Small machine shops and packers keep asking us for the same thing: a robot that loads a machine or fills boxes beside people, without a fence, and that can be moved to another bench. So let's build a six-axis collaborative arm. It should carry 5 kg, tools included, at 850 mm reach, with every joint doing 180°/s. I want a whole turn each way on every joint, wherever the arm doesn't run into itself. Machine loading needs it back on the same spot within 0.05 mm. The arm alone must stay under 25 kg.

We'll sell it ready to work, with a bought wrist camera (22 mm thick, sits straight on the tool face), a finger gripper and a vacuum gripper. All of them take ISO 9409-1-50-4-M6. Both grippers must be usable in one program without a tool change, and with everything on, the fingers should still lift a 1.5 kg part. People will touch this arm, so no open gaps at the joints. It should tell us how hard the tool presses, up to 40 N. If the power fails, the tool face may sink 20 mm at most. ISO 10218-1 applies, and IP54 for dust and splashes. Our control box gives 48 V through a 10 A fuse, about 200 W in normal work, and two separate stop lines. Our stand has four M8 bolts on a 132 mm circle and two 8 mm locating pins on the same circle, midway between bolts.

Plan on 4,000 a year. It's a middle-priced product: cost matters, but not at the price of returns. A customer's technician must be able to change one joint on site. We have the usual robot builder's shop, with CNC machines, assembly and test benches, and suppliers for castings, forgings, plastics, rubber, sheet metal, boards and drive parts.

---

**What the brief asks of the joints**

The worst case is the arm stretched out level. I estimate 8.1 kg for the upper arm with its two joints, 2.9 kg for the forearm and 3.0 kg for the wrist.

- Shoulder: 9.81 × (5 × 0.85 + 8.1 × 0.21 + 2.9 × 0.6 + 3.0 × 0.85) = 100 N m.
- Elbow: 9.81 × (5 × 0.425 + 2.9 × 0.18 + 3.0 × 0.425) = 38 N m.
- Wrist 1, with 5 kg at the tool face, 141 mm away: about 9 N m.
- Base: no weight torque on a level stand, only acceleration, but about 100 N m of tilt on its bearing.

**Decisions**

1. **A motor in every joint.** Belts from the shoulder would take the elbow's drive, at most 3.8 kg, off the arm and save up to 3.8 × 9.81 × 0.425 = 16 N m. But they would fill the tube and make a joint hard to change on site. I use self-contained modules.

2. **Two module sizes, three of each.** The elbow needs only 38 N m and could have a middle size. That means a third set of dies, gears and boards, so it gets the shoulder's module and I accept the mass.

3. **Links side by side.** The upper arm stands 137.8 mm beside the base axis, and the forearm steps back 131.2 mm. Links in one plane would collide early. Here the 86 and 75 mm tubes pass with 131.2 − 43 − 37.5 = 51 mm between them. A long neck on wrist 2 brings the wrist back to within 4.5 mm of the upper arm's plane. The price is that the wrist meets the upper arm when the elbow folds to about 160°. Lengths of 425 and 392.2 mm, plus 99.7 mm at the wrist, put the last axis up to 917 mm from the shoulder.

4. **Strain wave gears, 101:1.** A planetary gear with 3 arc minutes of play would move the tool 0.74 mm at 850 mm, against the 0.05 mm asked. At 180°/s the motor turns at 3,030 rpm.
   - Large: 1.7 N m × 101 × 0.8 = 137 N m; I rate it at 135, peak 150.
   - Small: 0.22 × 101 × 0.8 = 18 N m; the gear's average limit holds it to 14, peak 28.
   - The shoulder keeps 50 N m for acceleration. With about 7.6 kg m² it reaches full speed in half a second.
   - The gear's crossed rollers carry the tilt, on 84 mm in the large size. The supplier must confirm 150 N m, because the shoulder's peak also tilts the base's bearing, and 200 N m for the shock when the shoulder's brake slips.
   - A second encoder reads each output, so wind-up in the gear is measured.

5. **A pin brake on the motor shaft.** A friction disc brake holds anywhere but needs a magnet round the hollow shaft and a longer module. Instead a sprung pin drops between the six arms of a steel star. The motor turns at most 60° before it catches, which is 0.6° at the joint. The star is squeezed between washers and slips at an estimated 200 or 40 N m, above the joints' peaks, so a shock doesn't break the gear.

6. **Toothed faces and split clamps on the large joints.** Eight radial M2.5 screws hold each wrist joint; 28 N m loads the worst with 2 × 28 / (8 × 0.032) = 220 N. At 150 N m the same ring would put about 1,170 N on its worst screw, too near the 1,600 N that it bears. So the large faces have sixteen teeth, which take 150 / 0.043 / 16 = 218 N each, and a clamp closed by two M4 screws. One wide tooth sets the angle. The elbow-to-forearm face is a narrower version with fourteen.

7. **Tubes for stiffness.** The upper tube is 86 mm with a 4 mm wall. Its bored ends, 3 mm thick, see only 10 MPa at 150 N m. Bending decides: a 60 mm tube of the same wall would be three times softer. Tube ends are bonded in, each clocked by a pin.

8. **Wires through the middle.** Slip rings would wear and cost length. The supply and bus wires run through hollow shafts in plastic guides, tied at both ends and untwisted at mid travel, so they bear a turn each way. Three AWG22 wires to a pole carry 12 A behind the 10 A fuse. The camera's 5 mm cable can't join them: a wrist guide narrows to 6.7 mm and already holds a 4 mm bundle. It runs outside in five loops, held by straps and clips.

9. **Closed gaps.** A rubber band over a slide ring fills each of the ten gaps and touches the links with thin lips only. Foam gaskets seal the six caps.

10. **Both grippers on one bracket.** Two 75 mm couplings facing forward would leave the idle tool level with the working one. I lean each face 45° from the wrist axis, so when one gripper points down the other lies level. A 2 kg part at the fingertips, 365 mm from wrist 1 at worst, takes 7 N m; tools and wrist add about 6. That makes 13 of 14 N m.

11. **A force sensor behind the tool face.** A 7075 disc with three strain-gauged spokes carries the whole tool, whose 5 kg already weigh 49 N. An upward push of 40 N makes that 89 N. Spokes 8 mm wide would suit only about 50 N, so these are 14.5 mm wide and take 50 × 14.5 / 8 = 91 N at the same strain.

12. **Two independent stops.** One line feeds the gate drivers and brake solenoids. The other goes to a monitor on every drive board, which can also cut both.

**How it is made**

- Housings: die-cast A380, 24,000 a year in three forms, bored and turned where gear, motor and port fit. All cores need draft.
- Base: gravity die-cast A356, machined at both ends. Elbow: the same, but over a sand core, because its curved hollow can't release a steel one.
- Tubes: sawn 6061. Tube ends, wrist adapter, tool body and tool flange: turned 6061, milled where needed. Force sensor: turned and milled 7075. End plates and encoder hubs: turned 6061.
- Clamp halves: forged 6061-T6, then drilled or tapped and turned.
- Output flanges and shafts: turned 42CrMo4; the shafts' bearing seats are ground. Brake stars: blanked C45, hardened.
- Caps PC-ABS, cable guides PA6, holders and slide rings acetal: all moulded. Bands: moulded NBR. Gaskets: die-cut foam.
- Twin bracket: investment-cast A356, milled on its three faces.
- Bought: gears, motors, bearings, encoders, solenoids, camera, grippers, screws.

**Assembly and service**

1. Build each module on the bench: brake bush and stator into the housing, then gear with shaft, end plate and rotor, then encoder and output flange.
2. From the cap side add brake, encoder hub, board and solenoid. Bond the cable guide in last, and run the module in.
3. Bond the tube ends into the tubes.
4. Build outward from the base. Slip each closed band over its link before the joint goes together. Thread the wires, close each clamp or screw ring, then fit the slide ring and stretch the band over it.
5. Plug in and tie the leads with each joint at zero; fit gaskets and caps.
6. Add camera, bracket, grippers and outside cable.

To change a joint, unplug its leads under the caps, push its bands aside, take off the slide rings, open the connections on both sides, and take it off with its shaft's lead.

**Check against the brief**

- 5 kg at 850 mm: met by the drives; the supplier must still confirm the tilt on the base's bearing before release. Shoulder 100 of 135 N m, elbow 38 of 135, wrist 1 9 of 14. The load's centre may stand about 100 mm beyond the tool face.
- 1.5 kg in the fingers: met, 1.5 × 9.81 × 0.365 + 6 = 11.4 of wrist 1's 14 N m. About 2 kg is the most.
- 180°/s: met for each joint by motor speed and ratio. Shoulder and elbow lifting the full load together at that speed would need (100 + 38) × 3.14 / 0.8 = 540 W, more than the fuse's 480 W, so the controller must slow such moves. The buyer has yet to agree to that, or to a bigger fuse, which would need thicker supply wires too.
- Whole turn each way: met by the modules; the elbow is free for about 160° each way. The camera cable is the weak spot. Its loops just reach, bend tightly and may kink near the ends. It is a wearing part, and cells that don't need whole turns should set limits. With the camera on, this need stays open: the cable flexes on 20 mm of radius where 50 is usual, and needs roomier loops or the buyer's consent to limits.
- 0.05 mm: to be tested.
- Under 25 kg: met, an estimated 20.6 kg with the base cable.
- Both grippers without a tool change: met, on faces 90° apart, each with its own lead.
- No open gaps at joints: met. The folding elbow can still trap a hand, so the controller must limit the elbow's speed near the fold, and its torque beyond what carries the weight, to what a hand can bear, and back off on contact. This isn't in the model yet, and its values are to be tested before release.
- Pressing force to 40 N: to be tested in all directions. An upward push with a full 5 kg load asks most of the sensor, 49 + 40 = 89 N of its 91. That sum has no lever arm in it: the spokes' strain with the load out at the fingertips has to be calculated, and may call for wider ones. At the fingertips such a push adds up to 40 × 0.365 = 15 N m to wrist 1's 13, which takes its whole peak of 28, so it must be brief.
- Sink of 20 mm: to be tested. The catch alone allows up to 17 mm at full stretch, from shoulder, elbow and wrist 1 together, and the pins' drop time and the stars' slip at the catch add to it. Both must be worked out; if they take more than the 3 mm left, the stars need more arms.
- ISO 10218-1: two channels are there, but no performance level has been worked out. It must be, and then tested with the box, as must the contact forces on people, since there is no fence.
- IP54 and 200 W: to be tested.
- Tool face, stand and supply voltage: met, with four M6 on 50 mm, four holes for M8 and two for 8 mm pins on 132 mm, and 48 V.
- Joint change on site: met, though at the base joint the cable's plug housing must come off first.
- Middle price at 4,000 a year: not costed; that has to come before the dies are ordered.

design.py (build123d, millimetres) builds the pieces and their assembly, and ends with product, the parts list, where each made piece names the folder of its shop programs. Its other words: bodies: what moves as one, the first standing still; joins: how the copies of a body hold; joints: a tree, each at 0 in the pose drawn; stops: copies that meet at the end of a range; couples: gears, screws, belts and cables; order: each copy with the way it comes from, and how far; show: about six seconds of the product at work; stands: false if it is held, hung or bolted down; mounted: what a wall, door or bench holds; yearly: how many are made in a year; spec: the ratings, loads, sizes and flows of such a product; drives: what moves each axis; tools: tool points with their payload; harnesses: wires and cables with their ends, holds and runs, cut to length. Part 1 of 3:

FILE: design.py
"""Six-axis collaborative arm, 5 kg at 850 mm, with a wrist camera and two grippers on a twin bracket."""
from functools import cache
from math import cos, radians, sin, sqrt, tan

from build123d import *


# ---------------------------------------------------------------- axes
SHOULDER_HEIGHT, UPPER_ARM, FOREARM = 162.5, 425, 392.2
SHOULDER_OFFSET, ELBOW_OFFSET = 137.8, 131.2
WRIST_1, WRIST_2, WRIST_3 = 126.7, 99.7, 99.6
POSE = {"base": -75, "shoulder": -64.5, "elbow": 111.5, "wrist 1": -158, "wrist 2": -49, "wrist 3": -65}
TRAVEL, SPEED, RATIO = 360, 180, 101

# ---------------------------------------------------------------- fits and allowances, on the radius
SLIP, PILOT, PRESS, BEARING_FIT, BOND, RUN = 0.02, 0.005, 0.016, 0.006, 0.03, 0.03
LEAD_IN, EDGE = 0.5, 0.3
STOCK = 0.5
PIN_SLOT = (0.8, 0.02)  # a slot is so much longer and wider than its pin
DRAFT, LEAST_DRAFT = tan(radians(1.5)), tan(radians(0.6))
CLEARANCE = {2: 2.2, 2.5: 2.7, 3: 3.4, 4: 4.5, 6: 6.6}
PITCH = {2: 0.4, 2.5: 0.45, 3: 0.5, 4: 0.7, 6: 1}
HEAD = {2: (3.8, 1.5), 2.5: (4.5, 2), 3: (5.5, 2.5), 4: (7, 3), 6: (10, 5)}  # ISO 4762: head and key

# ---------------------------------------------------------------- toothed and clamped faces
BAND_WIDTH, CLAMP_WIDTH, CLAMP_GAP = 12, 11.4, 1
FLANK = tan(radians(30))
RIM_HALF = 2.3  # from the clamp's middle plane to the edge of either cone
TOOTH_HALF, CAVITY_FACE, CAVITY_APEX = 1, 0.6, -1.4
TOOTH_ROOT = (TOOTH_HALF - CAVITY_APEX) / FLANK
KEY_TOOTH = 3  # one tooth is so much wider
CLAMP_SEAT, CLAMP_NOTCH, CLAMP_THREAD = 6.7, 7.4, 10.2
SLIDE_RING, SLIDE_SPLIT = 1.2, 1.5
BAND_STRETCH, BAND_LIP = 0.45, 0.5  # as moulded, a band is too small for its slide ring and, at each lip, too wide for its gap
LIP_LENGTH, LIP_TIP = 1.2, 0.65


class Wide:
    """The clamped face of the large joints."""
    skin, band, teeth = 57, 57.3, 16
    rim, neck, ring = 45.5, 42.2, 41
    clamp, screw = 55, 50.2


class Narrow:
    """The clamped face between elbow and forearm."""
    skin, band, teeth = 47.5, 47.8, 14
    rim, neck, ring = 36, 32.7, 31.5
    clamp, screw = 45.5, 40.7


# ---------------------------------------------------------------- screwed faces of the wrist
WRIST_BAND_WIDTH, WRIST_BAND_R, WRIST_RING_R = 5, 37.4, 36.1
COLLAR_R, COLLAR_BORE, COLLAR_LENGTH, COLLAR_SPIGOT = 34.6, 32, WRIST_BAND_WIDTH + 1.5, 8.7
COLLAR_FLOOR = COLLAR_LENGTH - COLLAR_SPIGOT - 0.5
COLLAR_KEY, COLLAR_SCREW = 30, 2.6  # two screws stand off the even pitch, so that a joint goes on one way only; from the collar's shoulder
COLLAR_ANGLES = [COLLAR_KEY, *[22.5 + 45 * k for k in range(1, 7)], -COLLAR_KEY]
SUNK, SUNK_LENGTH, SUNK_HEAD, COUNTERSINK = 2.5, 8, 4.7, 5  # ISO 14581 M2.5 x 8; a wrist's peak moment shears each with 220 N, and it bears 1600
SUNK_DEPTH = (COUNTERSINK - SUNK_HEAD) / 2

# ---------------------------------------------------------------- joint modules: z to the cap, x to the port, zero where the two axes meet
BOARD, LOWER_STANDOFF, UPPER_STANDOFF, TALL_STANDOFF, STUD = 1.6, 12, 22, 30, 6
WASHER, STAR, SPRING, HUB, TRACK = 1, 2, 2, 4.5, 2.5  # heights of the brake and encoder stack
STAR_LIFT, STAR_ARMS = 0.5, 6
HUB_PITCH, HUB_THREAD, PRELOAD = 0.75, 5.5, 1  # the shaft's thread; the wave washer behind its front bearing
SNAP_PLAY, SNAP_LAND = 0.1, 1.5  # a snap ring's groove is so much wider than the ring, and so far from the edge
PIN, PIN_COLLAR, PIN_STROKE, PIN_GUIDED = 5, 12, 3.5, 1.5
BUSH, BUSH_SEAT, BUSH_LENGTH = 7, 6.98, 4
SOLENOID, SOLENOID_EAR, SOLENOID_SCREWS, SOLENOID_POST, SOLENOID_FLOAT = (12, 11, 15), 1.5, 19, 4.8, 0.3
PLATE_STEP, SEAL_PRESS = 1.2, 0.3  # the end plate's pilot in the gear; the gear seal's lip
GUIDE_BOND, GUIDE_COLLAR, GUIDE_GAP = 0.15, (2.5, 1.5), 2  # the cable guide's glue line, its collar, and its room to grow when damp and warm
HOLDER_WALL, HOLDER_SEAT, HOLDER_RING, HOLDER_SPIGOT, HOLDER_PLAY = 2, 3, 5, 1.4, 0.2
HOLDER_BOSS, HOLDER_PILOT = (5.4, 6), 1.7
BLADE, TIE_EYE, TIE_BAR, TIE_HEIGHTS = (5.6, 2.2), (1.6, 3.2), 2, {"shaft": 20.5, "port": 7.5}  # for 2.5 mm cable ties
PLUG_NOTCH = (3, 16)  # in the board's edge, where the bus plug comes up from the port
BRIDGES, BRIDGE_ROW = [(-23.3, -17.3), (-8.4, 8.4), (17.3, 23.3)], 34.3  # x of the large drive's high and low transistors, and their y
HEAT_BOSS, HEAT_BOSS_X, TRANSISTOR, GAP_PAD, PAD_SQUEEZE = (20.6, 6), 15.7, 1, 1.5, 0.2
CAP_WALL, CAP_DRAFT = 2, tan(radians(2))
BEAD, BEAD_HEIGHT, SKIRT, SKIRT_GAP, CAP_BORE, CAP_BOSS = 1.8, 4.5, 1.4, 0.4, 6.4, 9.6
CAP_RIBS = [(151.5, 15, 31, 0.6), (180, 0.8, 45, 0.4)]  # panel and rib on a small cap: angle, width, top, height
GASKET, GASKET_GAP, GASKET_WIDTH = 3, 2, 3.2  # closed-cell foam, squeezed by a third
COLUMN, DOWEL, DOWEL_SEAT, DOWEL_SLIP, DOWEL_LENGTH = 6.5, 3, 2.98, 3.03, 8


class Module:
    """Sizes that follow from a module's table."""

    def __init_subclass__(j):
        j.board, j.board_turn = j.deck + LOWER_STANDOFF, j.lead_angle - 90
        j.post_angles = list(j.standoffs)
        j.star = j.deck + STAR_LIFT
        j.hub = j.star + STAR + WASHER + SPRING
        j.ledge_top = j.ledge + j.ledge_thick
        j.front_z = j.face - j.front[2]
        j.rear_top = j.ledge - j.plate_lip
        j.rear_z = j.rear_top - j.rear[2]
        j.seal_land, j.track_seat = j.race_r - 0.4, j.outer_face - 0.5
        j.pin_r = j.star_tip + PIN / 2 + 0.5
        j.hub_flats = 2 * j.track_r - 4
        j.guide_bore = j.guide / 2 - GUIDE_BOND - j.guide_wall
        j.guide_mouth, j.guide_top = j.flange_end - GUIDE_COLLAR[1], j.board + BOARD + HOLDER_SEAT - GUIDE_GAP
        j.notch = j.board_flat - PLUG_NOTCH[0]
        j.holder_screw = j.notch - BLADE[0] - HOLDER_BOSS[0] / 2 + 1


class Large(Module):
    """Base, shoulder and elbow."""
    name, gear_size, rated, peak = "Large", 25, 135, 150  # N m; the motor gives 137 through the gear at 80%, and the gear bears 140 on average
    motor_rated, motor_peak, amps = 1.7, 2.6, 14  # wound for 31 V between two leads at 3030 rpm
    r, port_r, blend = 58, Wide.skin, 9
    plane = SHOULDER_OFFSET / 2
    mouth = port = plane - BAND_WIDTH / 2
    rim, slant, top, tilt, cap_edge = 39, 19, 63.5, 8, 9
    post_r, standoffs = 51, {45: TALL_STANDOFF, 135: UPPER_STANDOFF, 225: UPPER_STANDOFF, 315: TALL_STANDOFF}  # the tall ones keep the cap's bosses above the high side of its gasket
    shell, sleeve, ledge, ledge_thick, deck, deck_thick, deck_hole = 53.6, 46.5, -26, 6.4, 16.5, 4, 20.5
    port_bore, window = 40, (40, -17, 30)
    gear_r, pitch_r, output_r, race_r, roller, rollers, balls = 55, 31.75, 40, 42, 5, 36, 23
    face, outer_face, race_face, flex_rim, plate = -58, -52, -45, -34, -31
    screw, gear_screws, gear_screw_r, gear_screw_length = 4, [30 * k for k in range(12)], 51, 35
    flange_screws, flange_screw_r, flange_screw_length, flange_grip = 12, 36.5, 12, 5.5
    front, rear, plate_lip = (40, 52, 7), (35, 47, 7), 2.5  # bearings 6808 and 6807
    snap, snap_width, shaft_groove, bore_groove = 1.5, 2.3, 34, 48.2  # snap rings SW 35 and SB 47
    cam_bore, rotor_bore, brake_bore, shaft_bore, guide, guide_wall, flange_end = 39, 33, 30, 26, 24, 1.3, -73
    stator_r, rotor_r, stack, turns = 42.5, 26, (-19, 5), 5.5
    star_root, star_tip, star_arm, track_r, brake_angle = 22, 29, 6, 21, 180
    lead_r, lead_angle, lead_hole, reader_angle = 36, 90, 8, 255
    board_r, board_flat, bundle = 54.4, 46, 4.5


class Small(Module):
    """The three wrist joints."""
    name, gear_size, rated, peak = "Small", 14, 14, 28  # N m; the motor gives 18 through the gear at 80%, and the gear bears 14 on average
    motor_rated, motor_peak, amps = 0.22, 0.5, 2.2
    r, port_r, blend = 38, 37.4, 6
    mouth = 47
    port = WRIST_2 - mouth - WRIST_BAND_WIDTH
    long_port = WRIST_1 - mouth - WRIST_BAND_WIDTH
    rim, slant, top, tilt, cap_edge = 26, 20, 56.5, 3.5, 9
    post_r, standoffs = 31, dict.fromkeys((60, 180, 300), UPPER_STANDOFF)
    shell, sleeve, ledge, ledge_thick, deck, deck_thick, deck_hole = 34.5, 28.2, -20, 5, 11, 3, 11.5
    port_bore, window = 31.6, (26, -12, 25)
    gear_r, pitch_r, output_r, race_r, roller, rollers, balls = 35, 17.8, 25, 26.3, 3.5, 30, 17
    face, outer_face, race_face, flex_rim, plate = -45, -39.5, -35, -26, -23
    screw, gear_screws, gear_screw_r, gear_screw_length = 3, [30 + 60 * k for k in range(6)], 32, 25
    flange_screws, flange_screw_r, flange_screw_length, flange_grip = 8, 22, 10, 4
    front, rear, plate_lip = (20, 32, 7), (17, 26, 5), 2  # bearings 6804 and 6803
    snap, snap_width, shaft_groove, bore_groove = 1.2, 1.75, 16.4, 26.8  # snap rings SW 17 and SB 26
    cam_bore, rotor_bore, brake_bore, shaft_bore, guide, guide_wall, flange_end = 20, 16, 14, 11, 9.5, 0.8, -58.5
    stator_r, rotor_r, stack, turns = 25, 14.5, (-14.5, 1.5), 3.5
    star_root, star_tip, star_arm, track_r, brake_angle = 12, 17, 4, 12, 300
    lead_r, lead_angle, lead_hole, reader_angle = 20, 120, 6, 240
    board_r, board_flat, bundle = 34.8, 29, 4


OUTPUT_TRACK, READER = (2.5, 2), (5.4, 14, 3)  # radial by high; length of the body, length over the ears, height
READER_SCREWS, READER_EAR, READER_HOLE = 9.6, 1.6, 3.4
PORT_RIBS, PORT_RIB, PORT_POCKET = 6, 3, (46.5, 53.6, 44)
NECK_RIB, NECK_RIB_R = 4, 35.5  # one behind each tooth backs the clamp's neck against bending

# ---------------------------------------------------------------- base, tubes and elbow
FOOT_R, FOOT_HEIGHT = 75.5, 16
BOLT_R, BOLT_HOLE, POCKET_R, LOCATING_HOLE = 66, 8.5, 7.5, 8
BOLT_SEAT = 17  # for an ISO 7089 M8 washer; each seat runs out through the rim at its full width
BASE_PLANE = SHOULDER_HEIGHT - Large.plane
BASE_TOP = BASE_PLANE - BAND_WIDTH / 2
BASE_ROOM = [(60, 0), (58, 9), (51, 15), (49, BASE_TOP - 14), (38, BASE_TOP - 5)]
OUTLET_Z, BASE_CABLE = 26, 8.5
GLAND, GLAND_PITCH, GLAND_THREAD, GLAND_LENGTH, GLAND_SEAT, GLAND_WELL = 16, 1.5, 8, 25, 58.5, 27  # M16 x 1.5, EN 62444
EARTH_R, EARTH_ANGLES, EARTH_SEAT, EARTH_Z, EARTH_THREAD, LUG, EARTH_WASHER = 55.5, (25, -25), 12, 15, 9, 0.8, (4.3, 8, 0.5)  # for earth core and screen
UPPER_R, FORE_R, TUBE_WALL, TUBE_SEAT = 43, 37.5, 4, 3
UPPER_FLARE, FORE_FLARE, SPIGOT = 30, 25, 22
KEY_PIN, KEY_PROUD, KEY_PLACE, KEYWAY, KEYWAY_CUTTER = 6, 1.1, 3, (3.02, 1.5, 7), 1.5  # a pin in each spigot clocks it in its tube
ELBOW_DOWN, ELBOW_OUT = ELBOW_OFFSET - Large.plane, 65
ELBOW_WALL, ELBOW_STOCK = 4.5, 1.5
ELBOW_BACK = [(-57, -56.3, 57), (-55, -32, 56), (-47, -2, 55), (-27, 27, 53), (2, 43, 51), (32, 47, 49), (59, 47.5, 47.5)]  # x, z, half width
ADAPTER_LENGTH = 20
FORE_END = FOREARM - Small.port - WRIST_BAND_WIDTH

# ---------------------------------------------------------------- tool flange: z out of the tool face, ISO 9409-1-50-4-M6
TOOL_R, TOOL_SPIGOT, TOOL_RECESS, TOOL_STEP, TOOL_BOLT_R, TOOL_THREAD, TOOL_PIN = 37.5, 63, 31.5, 6.5, 25, 9.5, 6
TOOL_PIN_SEAT, TOOL_PIN_LENGTH = 5.98, 10
TOOL_BACK = Small.mouth + WRIST_BAND_WIDTH - WRIST_3
PLATE_BACK, SENSOR_FRONT, SENSOR_BACK, LEDGE_BACK = -13, -16, -21, -27
SENSOR_R, SENSOR_RING, SENSOR_HUB, SENSOR_PILOT, SPOKE = 31.5, 24, 12.5, 8, 14.5  # the spokes' width sets the range, 91 N
SENSOR_SCREW_R, HUB_SCREW_R, HUB_DOWEL_R, GAUGE_R, SPOKE_ANGLES = 27.8, 8.5, 9.5, 18, (90, 210, 330)
TOOL_BOARD_R, TOOL_BOARD_ANGLES, BOARD_WASHER = 31, (90, 210, 330), 0.5
SOCKET_Z, SOCKET_FLAT, SOCKET_LAND, SEAL_Z = -35, 34.5, 12, -10

# ---------------------------------------------------------------- tools
CAMERA_BODY, CAMERA_THICK, LOCK_WASHER = 16, 22, 0.7
BRACKET_R, BRACKET_BASE, BRACKET_WEB, BRACKET_SADDLE, SPOT_FACE = 33, 5, 12, 22, 11.2
WEB_HOLE, WEB_HOLES, PIN_BOSS = 3, [(9, 17), (-9, 17)], 12
PAD_X, PAD_Z, PAD_THICK, PAD_ANGLE, PAD_RECESS, FOOT_RECESS = 44, 30, 7, 45, 4, 2.5
COUPLING, COUPLING_LIP, UNIT_SCREW_R = 11, 3, 32
GRIPPER_LENGTH, FINGER_LENGTH, JAW_STROKE = 100, 45, 25
VACUUM_LENGTH, NIPPLE, CUP_R = 102, 18, 22
GRIPPER_COVER_R, VACUUM_COVER_R, COVER_SEAT, COVER_THREAD = 24, 34, 3, 7
STRAP_WIDTH, STRAP_THICK, CAMERA_CABLE = 18, 1.2, 5
UPPER_STRAPS, FORE_STRAPS = (108, 307), (125, 329)
CLIP_PAD, CLIP_WALL, CLIP_WIDTH, CLIP_RISE = 16, 1.5, 7, 5


# ================================================================ shared features
HALF_TURN = Rot(0, 0, 180)


def polar(r, angle, z=0):
    return Vector(r * cos(radians(angle)), r * sin(radians(angle)), z)


def spaced(count, first=0):
    return [first + 360 * k / count for k in range(count)]


def half_section(points):
    """Half section (r, z) of a round piece. A third number breaks that corner: a chamfer, or a radius if negative."""
    with BuildSketch() as half:
        Polygon(*[p[:2] for p in points], align=None)
        for r, z, size in (p for p in points if len(p) == 3):
            corner = half.vertices().sort_by_distance((r, z))[0]
            chamfer(corner, size) if size > 0 else fillet(corner, -size)
    return Plane.XZ * half.sketch


def turn(points, mode=Mode.ADD):
    revolve(half_section(points), Axis.Z, mode=mode)


def annulus(inner, outer, low, high):
    return [(inner, low), (outer, low), (outer, high), (inner, high)]


def turned(points):
    with BuildPart() as piece:
        turn(points)
    return piece.part


def bores(places, diameter, low, high, mode=Mode.SUBTRACT):
    """Round holes (or pins) along z at the given places."""
    with BuildSketch(Plane.XY.offset(low)) as circles:
        with Locations(*[(p.X, p.Y) for p in places]):
            Circle(diameter / 2)
    extrude(circles.sketch, high - low, mode=mode)


def pin_slot(place, pin, low, high):
    """A radial slot for a pin that only clocks what a pilot centres."""
    with BuildSketch(Plane((place.X, place.Y, low), x_dir=place, z_dir=(0, 0, 1))) as slot:
        SlotOverall(pin + PIN_SLOT[0], pin + PIN_SLOT[1])
    extrude(slot.sketch, high - low, mode=Mode.SUBTRACT)


def circle_of(r, angles):
    return [polar(r, a) for a in angles]


def radial(angle, r, z):
    """A place on a round wall, its z pointing outward."""
    return Location(Plane(polar(r, angle, z), x_dir=(0, 0, 1), z_dir=polar(1, angle)))


def vee(c, k):
    """Tooth k of a clamped face as a prism along the radius; the mating cavity has the same flanks."""
    extra = KEY_TOOTH / 2 if k == 0 else 0
    apex = [(-extra, CAVITY_APEX), (extra, CAVITY_APEX)] if extra else [(0, CAVITY_APEX)]
    with BuildPart() as prism:
        with BuildSketch(Plane.YZ.rotated((0, 0, 360 * k / c.teeth)).offset(c.ring - 6)):
            Polygon(*apex, (extra + TOOTH_ROOT, TOOTH_HALF), (-extra - TOOTH_ROOT, TOOTH_HALF), align=None)
        extrude(amount=c.rim - c.ring + 8)
    return prism.part


@cache
def cavities(c):
    return Part([vee(c, k).solid() for k in range(c.teeth)])


@cache
def tooth_gaps(c):
    with BuildPart() as gaps:
        turn(annulus(c.ring - 0.5, c.rim + 0.5, -TOOTH_HALF - 0.2, TOOTH_HALF))
        add(cavities(c), mode=Mode.SUBTRACT)
    return gaps.part


def cone_foot(c):
    return RIM_HALF + (c.rim - c.neck) * FLANK


def toothed_rim(c, plane=0):
    """From the inside of the ring of teeth round to the neck."""
    return [(r, plane + z) for r, z in ((c.ring, TOOTH_HALF), (c.ring, -TOOTH_HALF), (c.rim, -TOOTH_HALF), (c.rim, RIM_HALF), (c.neck, cone_foot(c)))]


def cavity_rim(c):
    """From the face with the cavities back to the casting's shoulder."""
    return [(c.rim, CAVITY_FACE), (c.rim, -RIM_HALF), (c.neck, -cone_foot(c)), (c.neck, -BAND_WIDTH / 2)]


def cut_cavity_face(c, place):
    """Machines a cast boss to a face with cavities; place is the clamp's middle, z toward the toothed side."""
    waste = turned([(0, CAVITY_FACE), *cavity_rim(c), (c.skin + 3, -BAND_WIDTH / 2), (c.skin + 3, 5), (0, 5)])
    add(place * waste, mode=Mode.SUBTRACT)
    add(place * cavities(c), mode=Mode.SUBTRACT)


def collar_holes(z, diameter, inner, countersunk=False):
    mouth, run_out = COLLAR_R - (COUNTERSINK - diameter) / 2, 1  # the countersink scallops the shoulder, under the slide ring
    top = [(diameter / 2, mouth), (COUNTERSINK / 2 + run_out, COLLAR_R + run_out)] if countersunk else [(diameter / 2, COLLAR_BORE + 0.2)]
    hole = turned([(0, inner), (diameter / 2, inner), *top, (0, top[-1][1])])
    return Part([(radial(a, 0, z) * hole).solid() for a in COLLAR_ANGLES])


def along_port(x):
    """A place on the port's axis, its z pointing out of the port."""
    return Location(Plane((x, 0, 0), x_dir=(0, 0, 1), z_dir=(1, 0, 0)))


def rim_plane(j, lift=0):
    return Plane(Pos(0, 0, j.rim + lift) * Rot(0, -j.slant, 0))


# ================================================================ housings
@cache
def housing_skin(j, port):
    """The blended tee as the die forms it, with stock on its mouth and port."""
    boss, length = (Wide.rim, BAND_WIDTH / 2 + CAVITY_FACE) if j is Large else (COLLAR_R, COLLAR_LENGTH)
    with BuildPart() as skin:
        Cylinder(j.r, 4 * j.r, rotation=(0, 0, 180))
        with BuildSketch(along_port(0)):
            Circle(j.port_r)
        extrude(amount=port + j.r)
        fillet([e for e in skin.edges() if e.geom_type not in (GeomType.LINE, GeomType.CIRCLE)], j.blend)
        split(bisect_by=Plane.XY.offset(-j.mouth - STOCK))
        split(bisect_by=rim_plane(j), keep=Keep.BOTTOM)
        beyond = [(0, length + STOCK), (boss + STOCK, length + STOCK), (boss + STOCK + 2 * length * DRAFT, STOCK), (2 * j.r, STOCK), (2 * j.r, 2 * j.r), (0, 2 * j.r)]
        add(along_port(port) * turned(beyond), mode=Mode.SUBTRACT)
    return skin.part


@cache
def gear_core(j):
    """The room for gear and motor as cast."""
    low, ledge, stop, ceiling = -j.mouth - 2, j.ledge - STOCK, j.stack[1] - STOCK, j.deck - j.deck_thick
    gear, stator, turns = j.gear_r - EDGE, j.stator_r - EDGE, j.stator_r - 1.2
    return turned([(0, low), (gear, low), (gear - (ledge - low) * DRAFT, ledge, -1), (stator, ledge), (stator - (stop - ledge) * DRAFT, stop),
                   (turns - EDGE, ceiling, -1), (j.deck_hole + EDGE, ceiling), (j.deck_hole, j.deck), (0, j.deck)])


SOLENOID_HOLES = [Vector(0, side * SOLENOID_SCREWS / 2) for side in (1, -1)]
HEAT_BOSSES = [Pos(side * HEAT_BOSS_X, BRIDGE_ROW, Large.board - TRANSISTOR - GAP_PAD + PAD_SQUEEZE) for side in (1, -1)]


def solenoid_place(j):
    return Rot(0, 0, j.brake_angle) * Pos(j.pin_r, 0, j.board + BOARD)


def solenoid_screws(j):
    return [(solenoid_place(j) * Pos(p)).position for p in SOLENOID_HOLES]


@cache
def deck_bosses(j):
    """Two posts that carry the solenoid and, in a large housing, two bosses that take the transistors' heat."""
    with BuildPart() as bosses:
        with Locations(*[(p.X, p.Y, j.deck) for p in solenoid_screws(j)]):
            Cone(SOLENOID_POST / 2 + LOWER_STANDOFF * DRAFT, SOLENOID_POST / 2, LOWER_STANDOFF, align=(Align.CENTER, Align.CENTER, Align.MIN))
        if j is Large:
            with BuildSketch(*HEAT_BOSSES):
                RectangleRounded(*HEAT_BOSS, 2)
            extrude(amount=j.deck - HEAT_BOSSES[0].position.Z, taper=-1.5)
    return bosses.part


@cache
def cap_core(j):
    """The room under the cap and the cable way round the motor's sleeve, less the columns for the standoffs."""
    high = j.top + 5
    with BuildPart() as core:
        turn([(0, j.deck), (j.sleeve - (j.deck - j.ledge_top) * DRAFT, j.deck), (j.sleeve, j.ledge_top, -1), (j.shell, j.ledge_top, -1),
              (j.shell + (high - j.ledge_top) * DRAFT, high), (0, high)])
        foot = COLUMN / 2 + (j.deck - j.ledge) * DRAFT
        for angle in j.post_angles:
            with BuildSketch(Plane.YZ.rotated((0, 0, angle)).offset(j.stator_r - 2)):
                Polygon((-foot, j.ledge), (foot, j.ledge), (COLUMN / 2, j.deck), (-COLUMN / 2, j.deck), align=None)
            extrude(amount=j.r - j.stator_r + 2, mode=Mode.SUBTRACT)
    return core.part


@cache
def port_core(j, port):
    """The port's bore down to the barrel, the window for the wires and, on large housings, the ribs inside the neck and the ribbed pockets round it."""
    end = port + 10
    width, low, high = j.window
    with BuildPart() as core:
        add(along_port(0) * turned([(0, 0), (j.port_bore - end * LEAST_DRAFT, 0), (j.port_bore, end), (0, end)]))
        if j is Large:
            inner, outer, depth = PORT_POCKET
            lean = depth * LEAST_DRAFT * 1.2
            with BuildPart(mode=Mode.PRIVATE) as pockets:
                turn([(inner + lean, -depth, -1), (outer - lean, -depth, -1), (outer, 2), (inner, 2)])
                for angle in spaced(PORT_RIBS):
                    with BuildSketch(Plane.YZ.rotated((0, 0, angle))):
                        Polygon((-PORT_RIB / 2 - lean, -depth - 1), (PORT_RIB / 2 + lean, -depth - 1), (PORT_RIB / 2, 3), (-PORT_RIB / 2, 3), align=None)
                    extrude(amount=j.r, mode=Mode.SUBTRACT)
            add(along_port(port) * pockets.part)
            with BuildSketch(along_port(end)):
                with PolarLocations(NECK_RIB_R + NECK_RIB, Wide.teeth):
                    RectangleRounded(2 * NECK_RIB, NECK_RIB, 1)
            extrude(amount=-depth, taper=-0.8, mode=Mode.SUBTRACT)
        Cylinder(j.r + EDGE, 4 * j.r, rotation=(0, 0, 180), mode=Mode.SUBTRACT)
        with BuildSketch(Plane.YZ.offset(j.r + 2)):
            with Locations((0, (low + high) / 2)):
                RectangleRounded(width, high - low, 6)
        extrude(amount=j.sleeve - j.r - 1.5, taper=3)
    return core.part


@cache
def housing_casting(j, port):
    with BuildPart() as casting:
        add(housing_skin(j, port))
        for core in (gear_core(j), cap_core(j), port_core(j, port)):
            add(core, mode=Mode.SUBTRACT)
        add(deck_bosses(j))
    return casting.part


def housing_bore(j):
    """Gear pilot, ledge, stator seat and its stop, from the mouth inward."""
    return [(j.gear_r + LEAD_IN, -j.mouth), (j.gear_r, LEAD_IN - j.mouth), (j.gear_r, j.ledge), (j.stator_r, j.ledge, LEAD_IN), (j.stator_r, j.stack[1]),
            (j.stator_r - 3, j.stack[1])]


COLLAR_OUTSIDE = [(COLLAR_R - EDGE, COLLAR_LENGTH), (COLLAR_R, COLLAR_LENGTH - EDGE), (COLLAR_R, 0)]
COLLAR_INSIDE = [(COLLAR_BORE + LEAD_IN, COLLAR_LENGTH), (COLLAR_BORE, COLLAR_LENGTH - LEAD_IN), (COLLAR_BORE, COLLAR_FLOOR)]
MOUTH_CHAMFER = [(Small.r - LEAD_IN, -Small.mouth), (Small.r + LEAD_IN, 2 * LEAD_IN - Small.mouth)]


def housing(j, port):
    with BuildPart() as piece:
        add(housing_casting(j, port))
        turn([(0, -j.mouth - 2), (j.r + 4, -j.mouth - 2), (j.r + 4, -j.mouth), *housing_bore(j), (0, j.stack[1])], Mode.SUBTRACT)
        if j is Large:
            cut_cavity_face(Wide, along_port(j.plane))
        else:
            waste = turned([(0, COLLAR_FLOOR), *COLLAR_INSIDE[::-1], *COLLAR_OUTSIDE, (j.r + 3, 0), (j.r + 3, COLLAR_LENGTH + 2), (0, COLLAR_LENGTH + 2)])
            add(along_port(port) * waste, mode=Mode.SUBTRACT)
            turn([*MOUTH_CHAMFER, (MOUTH_CHAMFER[1][0], -j.mouth)], Mode.SUBTRACT)
            add(along_port(port) * collar_holes(COLLAR_SCREW, CLEARANCE[SUNK], COLLAR_BORE - 1, countersunk=True), mode=Mode.SUBTRACT)
        bores(circle_of(j.gear_screw_r, j.gear_screws), j.screw, j.ledge, j.ledge_top + 3)
        bores([polar(j.gear_screw_r, j.reader_angle)], READER_HOLE, j.ledge, j.ledge_top + 3)
        bores(circle_of(j.post_r, j.post_angles), 3, j.deck - STUD - 1, j.deck)
        bores([polar(j.pin_r, j.brake_angle)], BUSH_SEAT, j.deck - j.deck_thick - 1, j.deck)
        bores(solenoid_screws(j), 2, j.board - STUD, j.board)
        bores([polar(j.lead_r, j.lead_angle)], j.lead_hole, j.deck - j.deck_thick - 1, j.deck)
    return piece.part


def make_large_housing():
    return housing(Large, Large.port)


def make_small_housing():
    return housing(Small, Small.port)


def make_long_housing():
    return housing(Small, Small.long_port)


# ================================================================ caps
def cap_radius(j, z):
    return j.r + 0.2 - (z - j.rim) * CAP_DRAFT


def cap_drum(j, out, top):
    return [(0, 0), (cap_radius(j, 0) + out, 0), (cap_radius(j, top) + out, top), (0, top)]


@cache
def cap_dome(j, wall):
    """The cap's drafted drum under a crown that falls away from the port; with a wall, the room inside it."""
    with BuildPart() as dome:
        turn(cap_drum(j, -wall, 2 * j.top))
        split(bisect_by=Plane(Pos(0, 0, j.top - wall) * Rot(0, -j.tilt, 0)), keep=Keep.BOTTOM)
        fillet(dome.faces().sort_by(Axis.Z)[-1].edges(), j.cap_edge - wall)
    return dome.part


def cap_posts(j):
    """The tops of the standoffs that carry the cap, x outward."""
    return [Rot(0, 0, a) * Pos(j.post_r, 0, j.board + BOARD + length) for a, length in j.standoffs.items()]


def bead_cone(j, out):
    return [(0, 0), (j.r + out + j.rim * DRAFT, 0), (j.r + out - j.top * DRAFT, j.rim + j.top), (0, j.rim + j.top)]


@cache
def cap_outside(j):
    """The outer form with bead, ribs and screw wells that open outward, running on below the rim."""
    with BuildPart() as form:
        turn(bead_cone(j, BEAD))
        split(bisect_by=rim_plane(j, BEAD_HEIGHT), keep=Keep.BOTTOM)
        fillet(form.faces().filter_by(GeomType.PLANE).sort_by(Axis.Z)[-1].edges(), 1)
        add(cap_dome(j, 0))
        for angle, width, top, height in CAP_RIBS if j is Small else ():
            with BuildPart():
                turn(cap_drum(j, height, top))
                with BuildSketch(Plane.YZ.rotated((0, 0, angle))):
                    Polygon((-width / 2 - top * LEAST_DRAFT, 0), (width / 2 + top * LEAST_DRAFT, 0), (width / 2, top), (-width / 2, top), align=None)
                extrude(amount=2 * j.r, mode=Mode.INTERSECT)
        for post in cap_posts(j):
            with BuildSketch(post * Pos(CAP_BOSS / 2, 0, CAP_WALL)):
                SlotCenterToCenter(CAP_BOSS, CAP_BORE)
            extrude(amount=20, taper=-1.5, mode=Mode.SUBTRACT)
            bores([post.position], CLEARANCE[3], post.position.Z, post.position.Z + CAP_WALL)
    return form.part


@cache
def cap_room(j):
    """The inside with its screw bosses, and the rebate in which the gasket lies behind the skirt."""
    with BuildPart() as room:
        add(cap_dome(j, CAP_WALL))
        with BuildSketch(*[post * Pos(CAP_BOSS / 4, 0) for post in cap_posts(j)]):
            SlotCenterToCenter(CAP_BOSS / 2, CAP_BOSS)
        extrude(amount=20, taper=-1.5, mode=Mode.SUBTRACT)
        add(split(turned(bead_cone(j, BEAD - SKIRT)), rim_plane(j).offset(GASKET_GAP), Keep.BOTTOM, mode=Mode.PRIVATE))
    return room.part


def cap_seat(j):
    return rim_plane(j).offset(SKIRT_GAP)


def cap(j):
    with BuildPart() as piece:
        add(cap_outside(j))
        split(bisect_by=cap_seat(j))
        add(cap_room(j), mode=Mode.SUBTRACT)
    return piece.part


def gasket_radii(j):
    """Half axes of the gasket's outer and inner edge."""
    return [(r / cos(radians(j.slant)), r) for r in (j.r - 0.2, j.r - 0.2 - GASKET_WIDTH)]


def cap_gasket(j):
    outer, inner = gasket_radii(j)
    with BuildPart() as piece:
        with BuildSketch():
            Ellipse(*outer)
            Ellipse(*inner, mode=Mode.SUBTRACT)
        extrude(amount=GASKET)
    return piece.part


def make_large_cap():
    return cap(Large)


def make_small_cap():
    return cap(Small)


def make_large_cap_gasket():
    return cap_gasket(Large)


def make_small_cap_gasket():
    return cap_gasket(Small)


# ================================================================ made pieces inside a module
def dowel_place(j):
    return polar(j.flange_screw_r, 180 / j.flange_screws)


def flange_gear_side(j):
    """The output flange's side toward the gear, from the pilot lip in to the seat of the cable guide. The front bearing slides in its seat, on a wave washer."""
    seat, floor = j.front[1] / 2 + PILOT, j.front_z - PRELOAD
    return [(j.output_r, j.face + 1.5, EDGE), (j.output_r, j.face), (seat, j.face, EDGE), (seat, floor), (j.guide / 2, floor, EDGE)]


def flange_link_side(j):
    """The side toward the next link, from the seat of the cable guide out and round to the pilot lip."""
    hub = [(j.guide / 2, j.flange_end, LEAD_IN), (j.guide / 2 + 3, j.flange_end, LEAD_IN)]
    if j is Large:
        return [*hub, (j.guide / 2 + 3, TOOTH_HALF - j.plane), *toothed_rim(Wide, -j.plane), (Wide.neck, j.face + 1.5, EDGE)]
    stop, web = COLLAR_LENGTH - j.mouth - WRIST_BAND_WIDTH, j.face - j.flange_grip
    end, inner, outer = stop - COLLAR_SPIGOT, j.flange_screw_r - 3.2, j.flange_screw_r + 3.2
    return [*hub, (j.guide / 2 + 3, end - 0.5), (inner, end - 0.5), (inner, web), (outer, web), (outer, end), (COLLAR_BORE - RUN, end, LEAD_IN), (COLLAR_BORE - RUN, stop),
            (COLLAR_R - 0.6, stop), (COLLAR_R - 0.6, stop + 0.8), (j.output_r + 2, stop + 0.8), (j.output_r + 2, j.face + 1.5, EDGE)]


def output_flange(j):
    screws = circle_of(j.flange_screw_r, spaced(j.flange_screws))
    with BuildPart() as piece:
        turn(flange_link_side(j) + flange_gear_side(j))
        bores(screws, CLEARANCE[j.screw], j.flange_end, j.face)
        bores([dowel_place(j)], DOWEL_SEAT, j.flange_end, j.face)
        if j is Large:
            bores(screws, HEAD[j.screw][0] + 0.5, j.flange_end, j.face - j.flange_grip)
            add(Pos(0, 0, -j.plane) * tooth_gaps(Wide), mode=Mode.SUBTRACT)
        else:
            for diameter, inner in ((SUNK, j.flange_screw_r + 2), (SUNK - PITCH[SUNK], j.flange_screw_r)):
                add(HALF_TURN * collar_holes(COLLAR_SCREW - j.mouth - WRIST_BAND_WIDTH, diameter, inner), mode=Mode.SUBTRACT)
    return piece.part


def cam_face(j):
    return j.face + 3


def shaft_outside(j, stock=0):
    """Seats from the output end: front bearing, collar, wave generator, rear bearing, rotor, brake and thread; stock stays on those that are ground."""
    front, cam, rear, rotor, brake = (d / 2 for d in (j.front[0], j.cam_bore, j.rear[0], j.rotor_bore, j.brake_bore))
    collar, neck = front + 1.5, cam - EDGE
    front, cam, rear = front + BEARING_FIT + stock, cam + PRESS + stock, rear + BEARING_FIT + stock
    return [(front, j.front_z, EDGE + stock), (front, j.face), (collar, j.face), (collar, cam_face(j)), (cam, cam_face(j)), (cam, j.race_face),
            (neck, j.race_face + 1), (neck, j.rear_z), (rear, j.rear_z), (rear, j.stack[0] - 1, 0.2 + stock), (rotor - BOND, j.stack[0] - 1),
            (rotor - BOND, j.star - WASHER, 0.2), (brake, j.star - WASHER), (brake, j.hub + HUB, LEAD_IN)]


def shaft_inside(j):
    return [(j.shaft_bore / 2, j.hub + HUB), (j.shaft_bore / 2, j.front_z)]


def shaft_groove(j):
    return j.rear_top - SNAP_PLAY, j.rear_top + j.snap


def shaft(j):
    with BuildPart() as piece:
        turn(shaft_outside(j) + shaft_inside(j))
        turn(annulus(j.shaft_groove / 2, j.rear[1] / 2, *shaft_groove(j)), Mode.SUBTRACT)
    return piece.part


def plate_groove(j):
    return j.rear_z - j.snap, j.rear_z + SNAP_PLAY


def plate_outside(j):
    """The step centres the plate, and with it the shaft, in the flexspline's rim."""
    boss, pilot, step = j.pitch_r - 2.5, j.race_r + 0.4 - PILOT, j.plate - PLATE_STEP
    return [(boss, plate_groove(j)[0] - SNAP_LAND, LEAD_IN), (boss, step), (pilot, step, EDGE), (pilot, j.plate), (j.gear_r - RUN, j.plate, EDGE), (j.gear_r - RUN, j.ledge, LEAD_IN)]


def plate_inside(j):
    """The rear bearing lies between the lip and a snap ring, and takes the wave generator's thrust both ways."""
    seat = j.rear[1] / 2 + PILOT
    return [(seat - 2, j.ledge), (seat - 2, j.rear_top), (seat, j.rear_top), (seat, plate_groove(j)[0] - SNAP_LAND, EDGE)]


def gear_holes(j, low, high):
    bores(circle_of(j.gear_screw_r, j.gear_screws), CLEARANCE[j.screw], low, high)
    bores([polar(j.gear_screw_r, j.reader_angle)], READER_HOLE, low, high)


def end_plate(j):
    with BuildPart() as piece:
        turn(plate_outside(j) + plate_inside(j))
        turn(annulus(0, j.bore_groove / 2, *plate_groove(j)), Mode.SUBTRACT)
        gear_holes(j, j.plate, j.ledge)
    return piece.part


def star_outline(j):
    with BuildSketch() as outline:
        Circle(j.star_root)
        with PolarLocations(j.star_tip / 2, STAR_ARMS, j.brake_angle + 180 / STAR_ARMS):
            Rectangle(j.star_tip, j.star_arm)
        fillet([v for v in outline.vertices() if abs(v.Y) > 0.01], 1)
    return outline.sketch


def brake_star(j):
    with BuildPart() as piece:
        extrude(star_outline(j), STAR)
        bores([Vector()], j.brake_bore + 0.2, 0, STAR)
    return piece.part


def hub_outside(j):
    seat = j.track_r - 3 - BOND
    return [(j.track_r - 1, 0, EDGE), (j.track_r - 1, HUB - TRACK), (seat, HUB - TRACK), (seat, HUB, EDGE)]


def encoder_hub(j):
    """A nut: screwed down until the brake star slips at the set torque, and left there with thread locker."""
    with BuildPart() as piece:
        turn([*hub_outside(j), (j.brake_bore / 2, HUB), (j.brake_bore / 2, 0, 0.1)])
        with GridLocations(0, j.hub_flats + 4, 1, 2):
            Box(2 * j.track_r, 4, 2 * HUB, mode=Mode.SUBTRACT)
    return piece.part


def guide_waist(j):
    """Where the bore is narrowest, and its two cores meet."""
    half = (j.guide_top - j.guide_mouth) / 2
    return j.guide_bore - half * LEAST_DRAFT, j.guide_mouth + half


def cable_guide(j):
    """Lines the shaft and the flange. Its collar lies on the flange's hub, and the wires leave over its rounded mouth."""
    tube, collar = j.guide / 2 - GUIDE_BOND, j.guide / 2 + GUIDE_COLLAR[0]
    return turned([(j.guide_bore, j.guide_mouth, -2), (collar, j.guide_mouth), (collar, j.flange_end), (tube, j.flange_end, -LEAD_IN), (tube, j.guide_top, EDGE),
                   (j.guide_bore, j.guide_top), guide_waist(j)])


def tie_eyes(j):
    """The middles of the holder's eyes for the wires from shaft and port."""
    return [(j.bundle / 2 + BLADE[0] / 2, TIE_HEIGHTS["shaft"]), (j.notch - BLADE[0] / 2 - EDGE, TIE_HEIGHTS["port"])]


def eye_outlines(j):
    with BuildSketch(Plane.XZ) as eyes:
        with Locations(*tie_eyes(j)):
            RectangleRounded(*TIE_EYE, EDGE)
    return eyes.sketch


def cable_holder(j):
    """Stands on the board. The cable guide's free end runs in its ring, and the ties of the wires from shaft and port pass through closed eyes in its two blades."""
    seat, spigot, lip = j.guide / 2 + HOLDER_PLAY, j.guide / 2 + HOLDER_SPIGOT, j.guide_bore + 0.2
    outer, (boss, boss_top), upright = seat + HOLDER_WALL + 0.5, HOLDER_BOSS, (Align.CENTER, Align.CENTER, Align.MIN)
    with BuildPart() as piece:
        with BuildSketch():
            RectangleRounded(j.notch, boss + 1, 1, align=(Align.MIN, Align.CENTER))
            Circle(spigot, mode=Mode.SUBTRACT)
        extrude(amount=HOLDER_WALL)
        turn([(seat, -BOARD, EDGE), (spigot, -BOARD, EDGE), (spigot, 0), (outer, 0), (outer - HOLDER_RING * DRAFT, HOLDER_RING, -0.5), (lip, HOLDER_RING, -1),
              (lip, HOLDER_SEAT), (seat - (BOARD + HOLDER_SEAT) * LEAST_DRAFT, HOLDER_SEAT)])
        for (x, z), buttress in zip(tie_eyes(j), (outer + HOLDER_WALL, 0)):
            top = z + TIE_EYE[1] / 2 + TIE_BAR
            lean = top * LEAST_DRAFT
            near, far = x - BLADE[0] / 2 - lean, max(x + BLADE[0] / 2 + lean, buttress)
            with BuildPart():
                with BuildSketch(Pos((near + far) / 2, 0, HOLDER_WALL)):
                    RectangleRounded(far - near, BLADE[1] + 2 * lean, 0.8)
                with BuildSketch(Pos(x, 0, top)):
                    RectangleRounded(*BLADE, 0.8)
                fillet(loft().edges().group_by(Axis.Z)[-1], 0.6)
                Cylinder(spigot, HOLDER_SEAT, align=upright, mode=Mode.SUBTRACT)
        extrude(eye_outlines(j), BLADE[1], both=True, mode=Mode.SUBTRACT)
        with Locations((j.holder_screw, 0, HOLDER_WALL)):
            Cone(boss / 2, boss / 2 - boss_top * DRAFT, boss_top - HOLDER_WALL, align=upright)
        bores([Vector(j.holder_screw, 0)], HOLDER_PILOT, 0, boss_top)
    return piece.part


def make_large_output_flange():
    return output_flange(Large)


def make_small_output_flange():
    return output_flange(Small)


def make_large_shaft():
    return shaft(Large)


def make_small_shaft():
    return shaft(Small)


def make_large_end_plate():
    return end_plate(Large)


def make_small_end_plate():
    return end_plate(Small)


def make_large_brake_star():
    return brake_star(Large)


def make_small_brake_star():
    return brake_star(Small)


def make_large_encoder_hub():
    return encoder_hub(Large)


def make_small_encoder_hub():
    return encoder_hub(Small)


def make_large_cable_guide():
    return cable_guide(Large)


def make_small_cable_guide():
    return cable_guide(Small)


def make_large_cable_holder():
    return cable_holder(Large)


def make_small_cable_holder():
    return cable_holder(Small)


# ================================================================ clamps, slide rings and bands
def clamp_groove(c):
    bore, floor = c.neck + 0.4, c.rim + 0.4
    half = lambda r: RIM_HALF + (c.rim - r) * FLANK
    return [(bore, half(bore)), (floor, half(floor)), (floor, -half(floor)), (bore, -half(bore))]


def clamp_half(c, tapped):
    bore, half = clamp_groove(c)[0][0], CLAMP_WIDTH / 2
    with BuildPart() as piece:
        turn([(bore, -half), (c.clamp, -half, EDGE), (c.clamp, half, EDGE), (bore, half), *clamp_groove(c)])
        split(bisect_by=Plane.ZX.offset(CLAMP_GAP / 2))
        with BuildSketch(Plane.ZX):
            with Locations((0, c.screw), (0, -c.screw)):
                Circle(2 if tapped else CLEARANCE[4] / 2)
        extrude(amount=CLAMP_GAP / 2 + CLAMP_THREAD if tapped else CLAMP_SEAT, mode=Mode.SUBTRACT)
        if not tapped:
            with BuildSketch(Plane.ZX.offset(CLAMP_SEAT)):
                with Locations((0, c.screw + CLAMP_NOTCH / 2), (0, -c.screw - CLAMP_NOTCH / 2)):
                    SlotCenterToCenter(CLAMP_NOTCH, CLAMP_NOTCH, rotation=90)
            extrude(amount=c.clamp, mode=Mode.SUBTRACT)
    return piece.part


def slide_ring(inner, outer, width):
    with BuildPart() as piece:
        lean = width / 2 * LEAST_DRAFT
        turn([(inner + lean, -width / 2), (outer - lean, -width / 2), (outer, 0), (outer - lean, width / 2), (inner + lean, width / 2), (inner, 0)])
        with BuildSketch(Plane.YZ):
            half = SLIDE_SPLIT / 2
            Polygon((-half - 0.2, -width), (half + 0.2, -width), (half, 0), (half + 0.2, width), (-half - 0.2, width), (-half, 0), align=None)
        extrude(amount=-outer - 1, mode=Mode.SUBTRACT)
    return piece.part


def make_wide_clamp_half():
    return clamp_half(Wide, tapped=False)


def make_wide_tapped_clamp_half():
    return clamp_half(Wide, tapped=True)


def make_narrow_clamp_half():
    return clamp_half(Narrow, tapped=False)


def make_narrow_tapped_clamp_half():
    return clamp_half(Narrow, tapped=True)


def make_wide_slide_ring():
    return slide_ring(Wide.clamp, Wide.clamp + SLIDE_RING, CLAMP_WIDTH)


def make_narrow_slide_ring():
    return slide_ring(Narrow.clamp, Narrow.clamp + SLIDE_RING, CLAMP_WIDTH)


def make_wrist_slide_ring():
    return slide_ring(COLLAR_R, WRIST_RING_R, WRIST_BAND_WIDTH - 0.4)


def band(ring, outer, width):
    """Its body is narrower than the gap; only a soft, greased lip at each edge touches the links, and is squeezed by more than the mould scatters."""
    body, tip = width / 2 - LIP_LENGTH, width / 2 + BAND_LIP
    edge = [(outer, body), (ring + LIP_TIP, tip), (ring, tip), (ring, body), (ring - BAND_STRETCH, body)]
    return turned(edge + [(r, -z) for r, z in edge[::-1]])


def make_wide_band():
    return band(Wide.clamp + SLIDE_RING, Wide.band, BAND_WIDTH)


def make_narrow_band():
    return band(Narrow.clamp + SLIDE_RING, Narrow.band, BAND_WIDTH)


def make_wrist_band():
    return band(WRIST_RING_R, WRIST_BAND_R, WRIST_BAND_WIDTH)


# ================================================================ base, tubes and elbow
BASE_STOCK = 1.5
FOOT_CHAMFER = [(FOOT_R - LEAD_IN, 0), (FOOT_R + LEAD_IN, 2 * LEAD_IN)]
BOLT_ANGLES, LOCATING_ANGLES = spaced(4, 45), (90, 270)
EARTH_SCREWS = circle_of(EARTH_R, EARTH_ANGLES)


@cache
def base_skin():
    """The flared foot as cast, with its four bolt pockets; x points to the cable outlet."""
    top, boss = BASE_PLANE + CAVITY_FACE + BASE_STOCK, Wide.rim + BASE_STOCK
    with BuildPart() as skin:
        turn([(0, -BASE_STOCK), (FOOT_R, -BASE_STOCK), (FOOT_R - 0.7, FOOT_HEIGHT - 1, -6), (Wide.skin + 0.2, BASE_TOP - 3, -10), (Wide.skin, BASE_TOP + BASE_STOCK),
              (boss + 0.4, BASE_TOP + BASE_STOCK), (boss, top), (0, top)])
        with BuildSketch(Plane.XY.offset(FOOT_HEIGHT + BASE_STOCK)) as floor:
            apex = BOLT_R - POCKET_R * sqrt(2)
            Polygon((apex, 0), (apex + 30, -30), (apex + 30, 30), align=None)
            fillet(floor.vertices().sort_by(Axis.X)[0], POCKET_R)
        pocket = extrude(amount=BASE_TOP - FOOT_HEIGHT - BASE_STOCK, dir=(-tan(radians(1)), 0, 1), mode=Mode.PRIVATE)
        with PolarLocations(0, 4, BOLT_ANGLES[0]):
            add(pocket, mode=Mode.SUBTRACT)
    return skin.part


@cache
def base_room():
    (r, _), *rest = BASE_ROOM
    return turned([(0, -5), (r + 1, -5), *[(*p, -4) for p in rest], (rest[-1][0] - 1, BASE_PLANE + 5), (0, BASE_PLANE + 5)])

def make_base():
    with BuildPart() as piece:
        add(base_skin())
        add(base_room(), mode=Mode.SUBTRACT)
        split(bisect_by=Plane.XY)
        turn([*FOOT_CHAMFER, (FOOT_CHAMFER[1][0], 0)], Mode.SUBTRACT)
        cut_cavity_face(Wide, Pos(0, 0, BASE_PLANE))
        bores(circle_of(BOLT_R, BOLT_ANGLES), BOLT_HOLE, 0, FOOT_HEIGHT)
        with BuildSketch(Plane.XY.offset(FOOT_HEIGHT)):
            with PolarLocations(BOLT_R + BOLT_SEAT / 2, len(BOLT_ANGLES), BOLT_ANGLES[0]):
                SlotCenterToCenter(BOLT_SEAT, BOLT_SEAT)
        extrude(amount=BASE_TOP - FOOT_HEIGHT, mode=Mode.SUBTRACT)
        bores(circle_of(BOLT_R, LOCATING_ANGLES), LOCATING_HOLE, 0, LOCATING_HOLE)
        bores(EARTH_SCREWS, EARTH_SEAT, 0, EARTH_Z)
        bores(EARTH_SCREWS, 4, EARTH_Z, EARTH_Z + EARTH_THREAD)
        for start, diameter in ((0, GLAND), (GLAND_SEAT, GLAND_WELL)):
            with BuildSketch(radial(0, start, OUTLET_Z)):
                Circle(diameter / 2)
            extrude(amount=FOOT_R, mode=Mode.SUBTRACT)
    return piece.part


def tube_end_outside(c, r, flare):
    """A flared tube end from its neck over the flare to the tip of the spigot."""
    seat = r - TUBE_SEAT - BOND
    return [(c.neck, BAND_WIDTH / 2), (c.skin, BAND_WIDTH / 2), (c.skin, BAND_WIDTH / 2 + 2.5, -3), (r, flare - 6, -12), (r, flare), (seat, flare), (seat, flare + SPIGOT, LEAD_IN)]


def tube_end_bore(r):
    return r - 8


def key_place(seat, z):
    """Where a key pin leaves its spigot: on +x, in line with the wide tooth."""
    return radial(0, seat - BOND, z)


def key_hole(place, wall):
    with BuildSketch(place * Pos(0, 0, 1)) as hole:
        Circle(DOWEL_SEAT / 2)
    extrude(hole.sketch, -wall - 2, mode=Mode.SUBTRACT)


def tube_end_key(r, flare):
    return key_place(r - TUBE_SEAT, flare + KEY_PLACE)


def tube_end(c, r, flare):
    with BuildPart() as piece:
        turn([(tube_end_bore(r), TOOTH_HALF, LEAD_IN), *toothed_rim(c), *tube_end_outside(c, r, flare), (tube_end_bore(r), flare + SPIGOT, LEAD_IN)])
        add(tooth_gaps(c), mode=Mode.SUBTRACT)
        key_hole(tube_end_key(r, flare), r - TUBE_SEAT - tube_end_bore(r))
    return piece.part


def tube_seat(r, wall=TUBE_SEAT, depth=SPIGOT + 1):
    """The bored end of a tube, by depth from its face."""
    return [(r - wall + LEAD_IN, 0), (r - wall, LEAD_IN), (r - wall, depth), (r - TUBE_WALL, depth)]


UPPER_LENGTH = UPPER_ARM - 2 * (Large.plane + UPPER_FLARE)
FORE_LENGTH = FORE_END - ELBOW_OUT - FORE_FLARE
ADAPTER_R, ADAPTER_DEPTH = COLLAR_R + 0.4, COLLAR_LENGTH - WRIST_BAND_WIDTH
WRIST_SEAT = tube_seat(FORE_R, FORE_R - ADAPTER_R, ADAPTER_DEPTH + ADAPTER_LENGTH)


def tube(r, length, near, far, edge=0):
    """edge breaks the far end, where that lies open beside a band."""
    width, depth, reach = KEYWAY
    with BuildPart() as piece:
        turn([(r, 0), (r, length, edge) if edge else (r, length), *[(x, length - z) for x, z in far], *near[::-1]])
        for seat, start in ((near, 0), (far, length - reach)):
            with BuildSketch(Plane.XY.offset(start)):
                with Locations((seat[1][0], 0)):
                    RectangleRounded(2 * depth, width, KEYWAY_CUTTER / 2)
            extrude(amount=reach, mode=Mode.SUBTRACT)
    return piece.part


def make_upper_tube_end():
    return tube_end(Wide, UPPER_R, UPPER_FLARE)


def make_forearm_tube_end():
    return tube_end(Narrow, FORE_R, FORE_FLARE)


def make_upper_tube():
    return tube(UPPER_R, UPPER_LENGTH, tube_seat(UPPER_R), tube_seat(UPPER_R))


def make_forearm_tube():
    return tube(FORE_R, FORE_LENGTH, tube_seat(FORE_R), WRIST_SEAT, EDGE)


ADAPTER_BORE = 26
ADAPTER_OUTSIDE = [(ADAPTER_R - BOND, -ADAPTER_DEPTH - ADAPTER_LENGTH, LEAD_IN), (ADAPTER_R - BOND, -ADAPTER_DEPTH), (COLLAR_BORE - RUN, -ADAPTER_DEPTH),
                   (COLLAR_BORE - RUN, COLLAR_SPIGOT - ADAPTER_DEPTH, LEAD_IN)]
ADAPTER_KEY = key_place(ADAPTER_R, -ADAPTER_DEPTH - KEY_PLACE)


def make_wrist_adapter():
    with BuildPart() as piece:
        turn([*ADAPTER_OUTSIDE, (ADAPTER_BORE, ADAPTER_OUTSIDE[-1][1], LEAD_IN), (ADAPTER_BORE, ADAPTER_OUTSIDE[0][1], LEAD_IN)])
        add(collar_holes(WRIST_BAND_WIDTH - COLLAR_SCREW, SUNK, ADAPTER_BORE - 1), mode=Mode.SUBTRACT)
        key_hole(ADAPTER_KEY, ADAPTER_R - ADAPTER_BORE)
    return piece.part


ELBOW_FACES = [(Wide, Pos(0, 0, -ELBOW_DOWN) * Rot(180, 0, 0)), (Narrow, along_port(ELBOW_OUT))]


def elbow_bend(wall):
    """The bend as a loft through ellipses that fan out from its throat; with a wall, the room inside."""
    first, last = Vector(Wide.skin, 0, ELBOW_BACK[0][1]), Vector(ELBOW_BACK[-1][0], 0, -Narrow.skin)
    with BuildPart() as bend:
        for k, (x, z, half) in enumerate(ELBOW_BACK):
            share = k / (len(ELBOW_BACK) - 1)
            throat, back = first + (last - first) * share + Vector(-wall, 0, wall), Vector(x, 0, z)
            back += Vector(wall, 0, wall) if share == 0 else Vector(-wall, 0, -wall) if share == 1 else (throat - back).normalized() * wall
            across = (throat - back).normalized()
            with BuildSketch(Plane((throat + back) / 2, x_dir=across, z_dir=across.cross(Vector(0, 1, 0)))):
                Ellipse(max((throat - back).length / 2, half - wall + 0.001), half - wall)
        loft()
    return bend.part


@cache
def elbow_skin():
    with BuildPart() as skin:
        add(elbow_bend(0))
        for c, place in ELBOW_FACES:
            shoulder, end, boss = -BAND_WIDTH / 2, CAVITY_FACE + ELBOW_STOCK, c.rim + ELBOW_STOCK
            add(place * turned([(0, shoulder), (c.skin - EDGE, shoulder), (c.skin - 1, shoulder + 1), (boss, shoulder + ELBOW_STOCK), (boss, end), (0, end + 2)]))
    return skin.part


@cache
def elbow_core():
    with BuildPart() as core:
        add(elbow_bend(ELBOW_WALL))
        for c, place in ELBOW_FACES:
            add(place * turned(annulus(0, c.neck - ELBOW_WALL, -BAND_WIDTH, 25)))
    return core.part


def make_elbow():
    with BuildPart() as piece:
        add(elbow_skin())
        add(elbow_core(), mode=Mode.SUBTRACT)
        for c, place in ELBOW_FACES:
            cut_cavity_face(c, place)
    return piece.part


# ================================================================ tool flange with its force sensor
TOOL_BOLTS = circle_of(TOOL_BOLT_R, spaced(4, 45))
TOOL_PIN_PLACE = polar(TOOL_BOLT_R, 270)
SENSOR_SCREWS, HUB_SCREWS = circle_of(SENSOR_SCREW_R, spaced(6)), circle_of(HUB_SCREW_R, spaced(6))
TOOL_BOARD_SCREWS, HUB_DOWELS = circle_of(SENSOR_SCREW_R, TOOL_BOARD_ANGLES), circle_of(HUB_DOWEL_R, SPOKE_ANGLES)
from_collar = lambda points: [(r, TOOL_BACK - z) for r, z in points]
BODY_OUTSIDE = [*from_collar(COLLAR_OUTSIDE), (TOOL_R, TOOL_BACK, EDGE), (TOOL_R, -TOOL_STEP, 3)]
BODY_FRONT = [(COLLAR_BORE, -TOOL_STEP, LEAD_IN), (COLLAR_BORE, SENSOR_FRONT + 1), (SENSOR_R, SENSOR_FRONT), (SENSOR_R, SENSOR_BACK), (SENSOR_RING, SENSOR_BACK)]
BODY_REAR = [(SENSOR_RING, LEDGE_BACK), (SENSOR_R, LEDGE_BACK), (SENSOR_R, TOOL_BACK - COLLAR_FLOOR), *from_collar(COLLAR_INSIDE)[::-1]]
SEAL_GROOVE = (TOOL_SPIGOT / 2 - 1.1, SEAL_Z - 1.3, SEAL_Z + 1.3)


def make_tool_body():
    with BuildPart() as piece:
        turn(BODY_OUTSIDE + BODY_FRONT + BODY_REAR)
        add(HALF_TURN * collar_holes(TOOL_BACK - COLLAR_SCREW, CLEARANCE[SUNK], COLLAR_BORE - 1, countersunk=True), mode=Mode.SUBTRACT)
        bores(SENSOR_SCREWS, CLEARANCE[3], LEDGE_BACK, SENSOR_BACK)
        bores(SENSOR_SCREWS, HEAD[3][0] + 0.5, LEDGE_BACK, LEDGE_BACK + 3)
        bores(TOOL_BOARD_SCREWS, 2.5, LEDGE_BACK, SENSOR_BACK)
        with BuildSketch(radial(270, SOCKET_FLAT, SOCKET_Z)):
            Rectangle(SOCKET_LAND, TOOL_R)
        extrude(amount=4, taper=-45, mode=Mode.SUBTRACT)
        with BuildSketch(radial(270, SOCKET_FLAT, SOCKET_Z)):
            Circle(4)
        extrude(amount=-5, mode=Mode.SUBTRACT)
    return piece.part


def sensor_windows():
    with BuildSketch() as windows:
        Circle(SENSOR_RING)
        Circle(SENSOR_HUB, mode=Mode.SUBTRACT)
        with PolarLocations(GAUGE_R, len(SPOKE_ANGLES)):
            Rectangle(SENSOR_RING, SPOKE, mode=Mode.SUBTRACT)
        fillet(windows.vertices(), 3.05)
    return windows.sketch.rotate(Axis.Z, SPOKE_ANGLES[0])
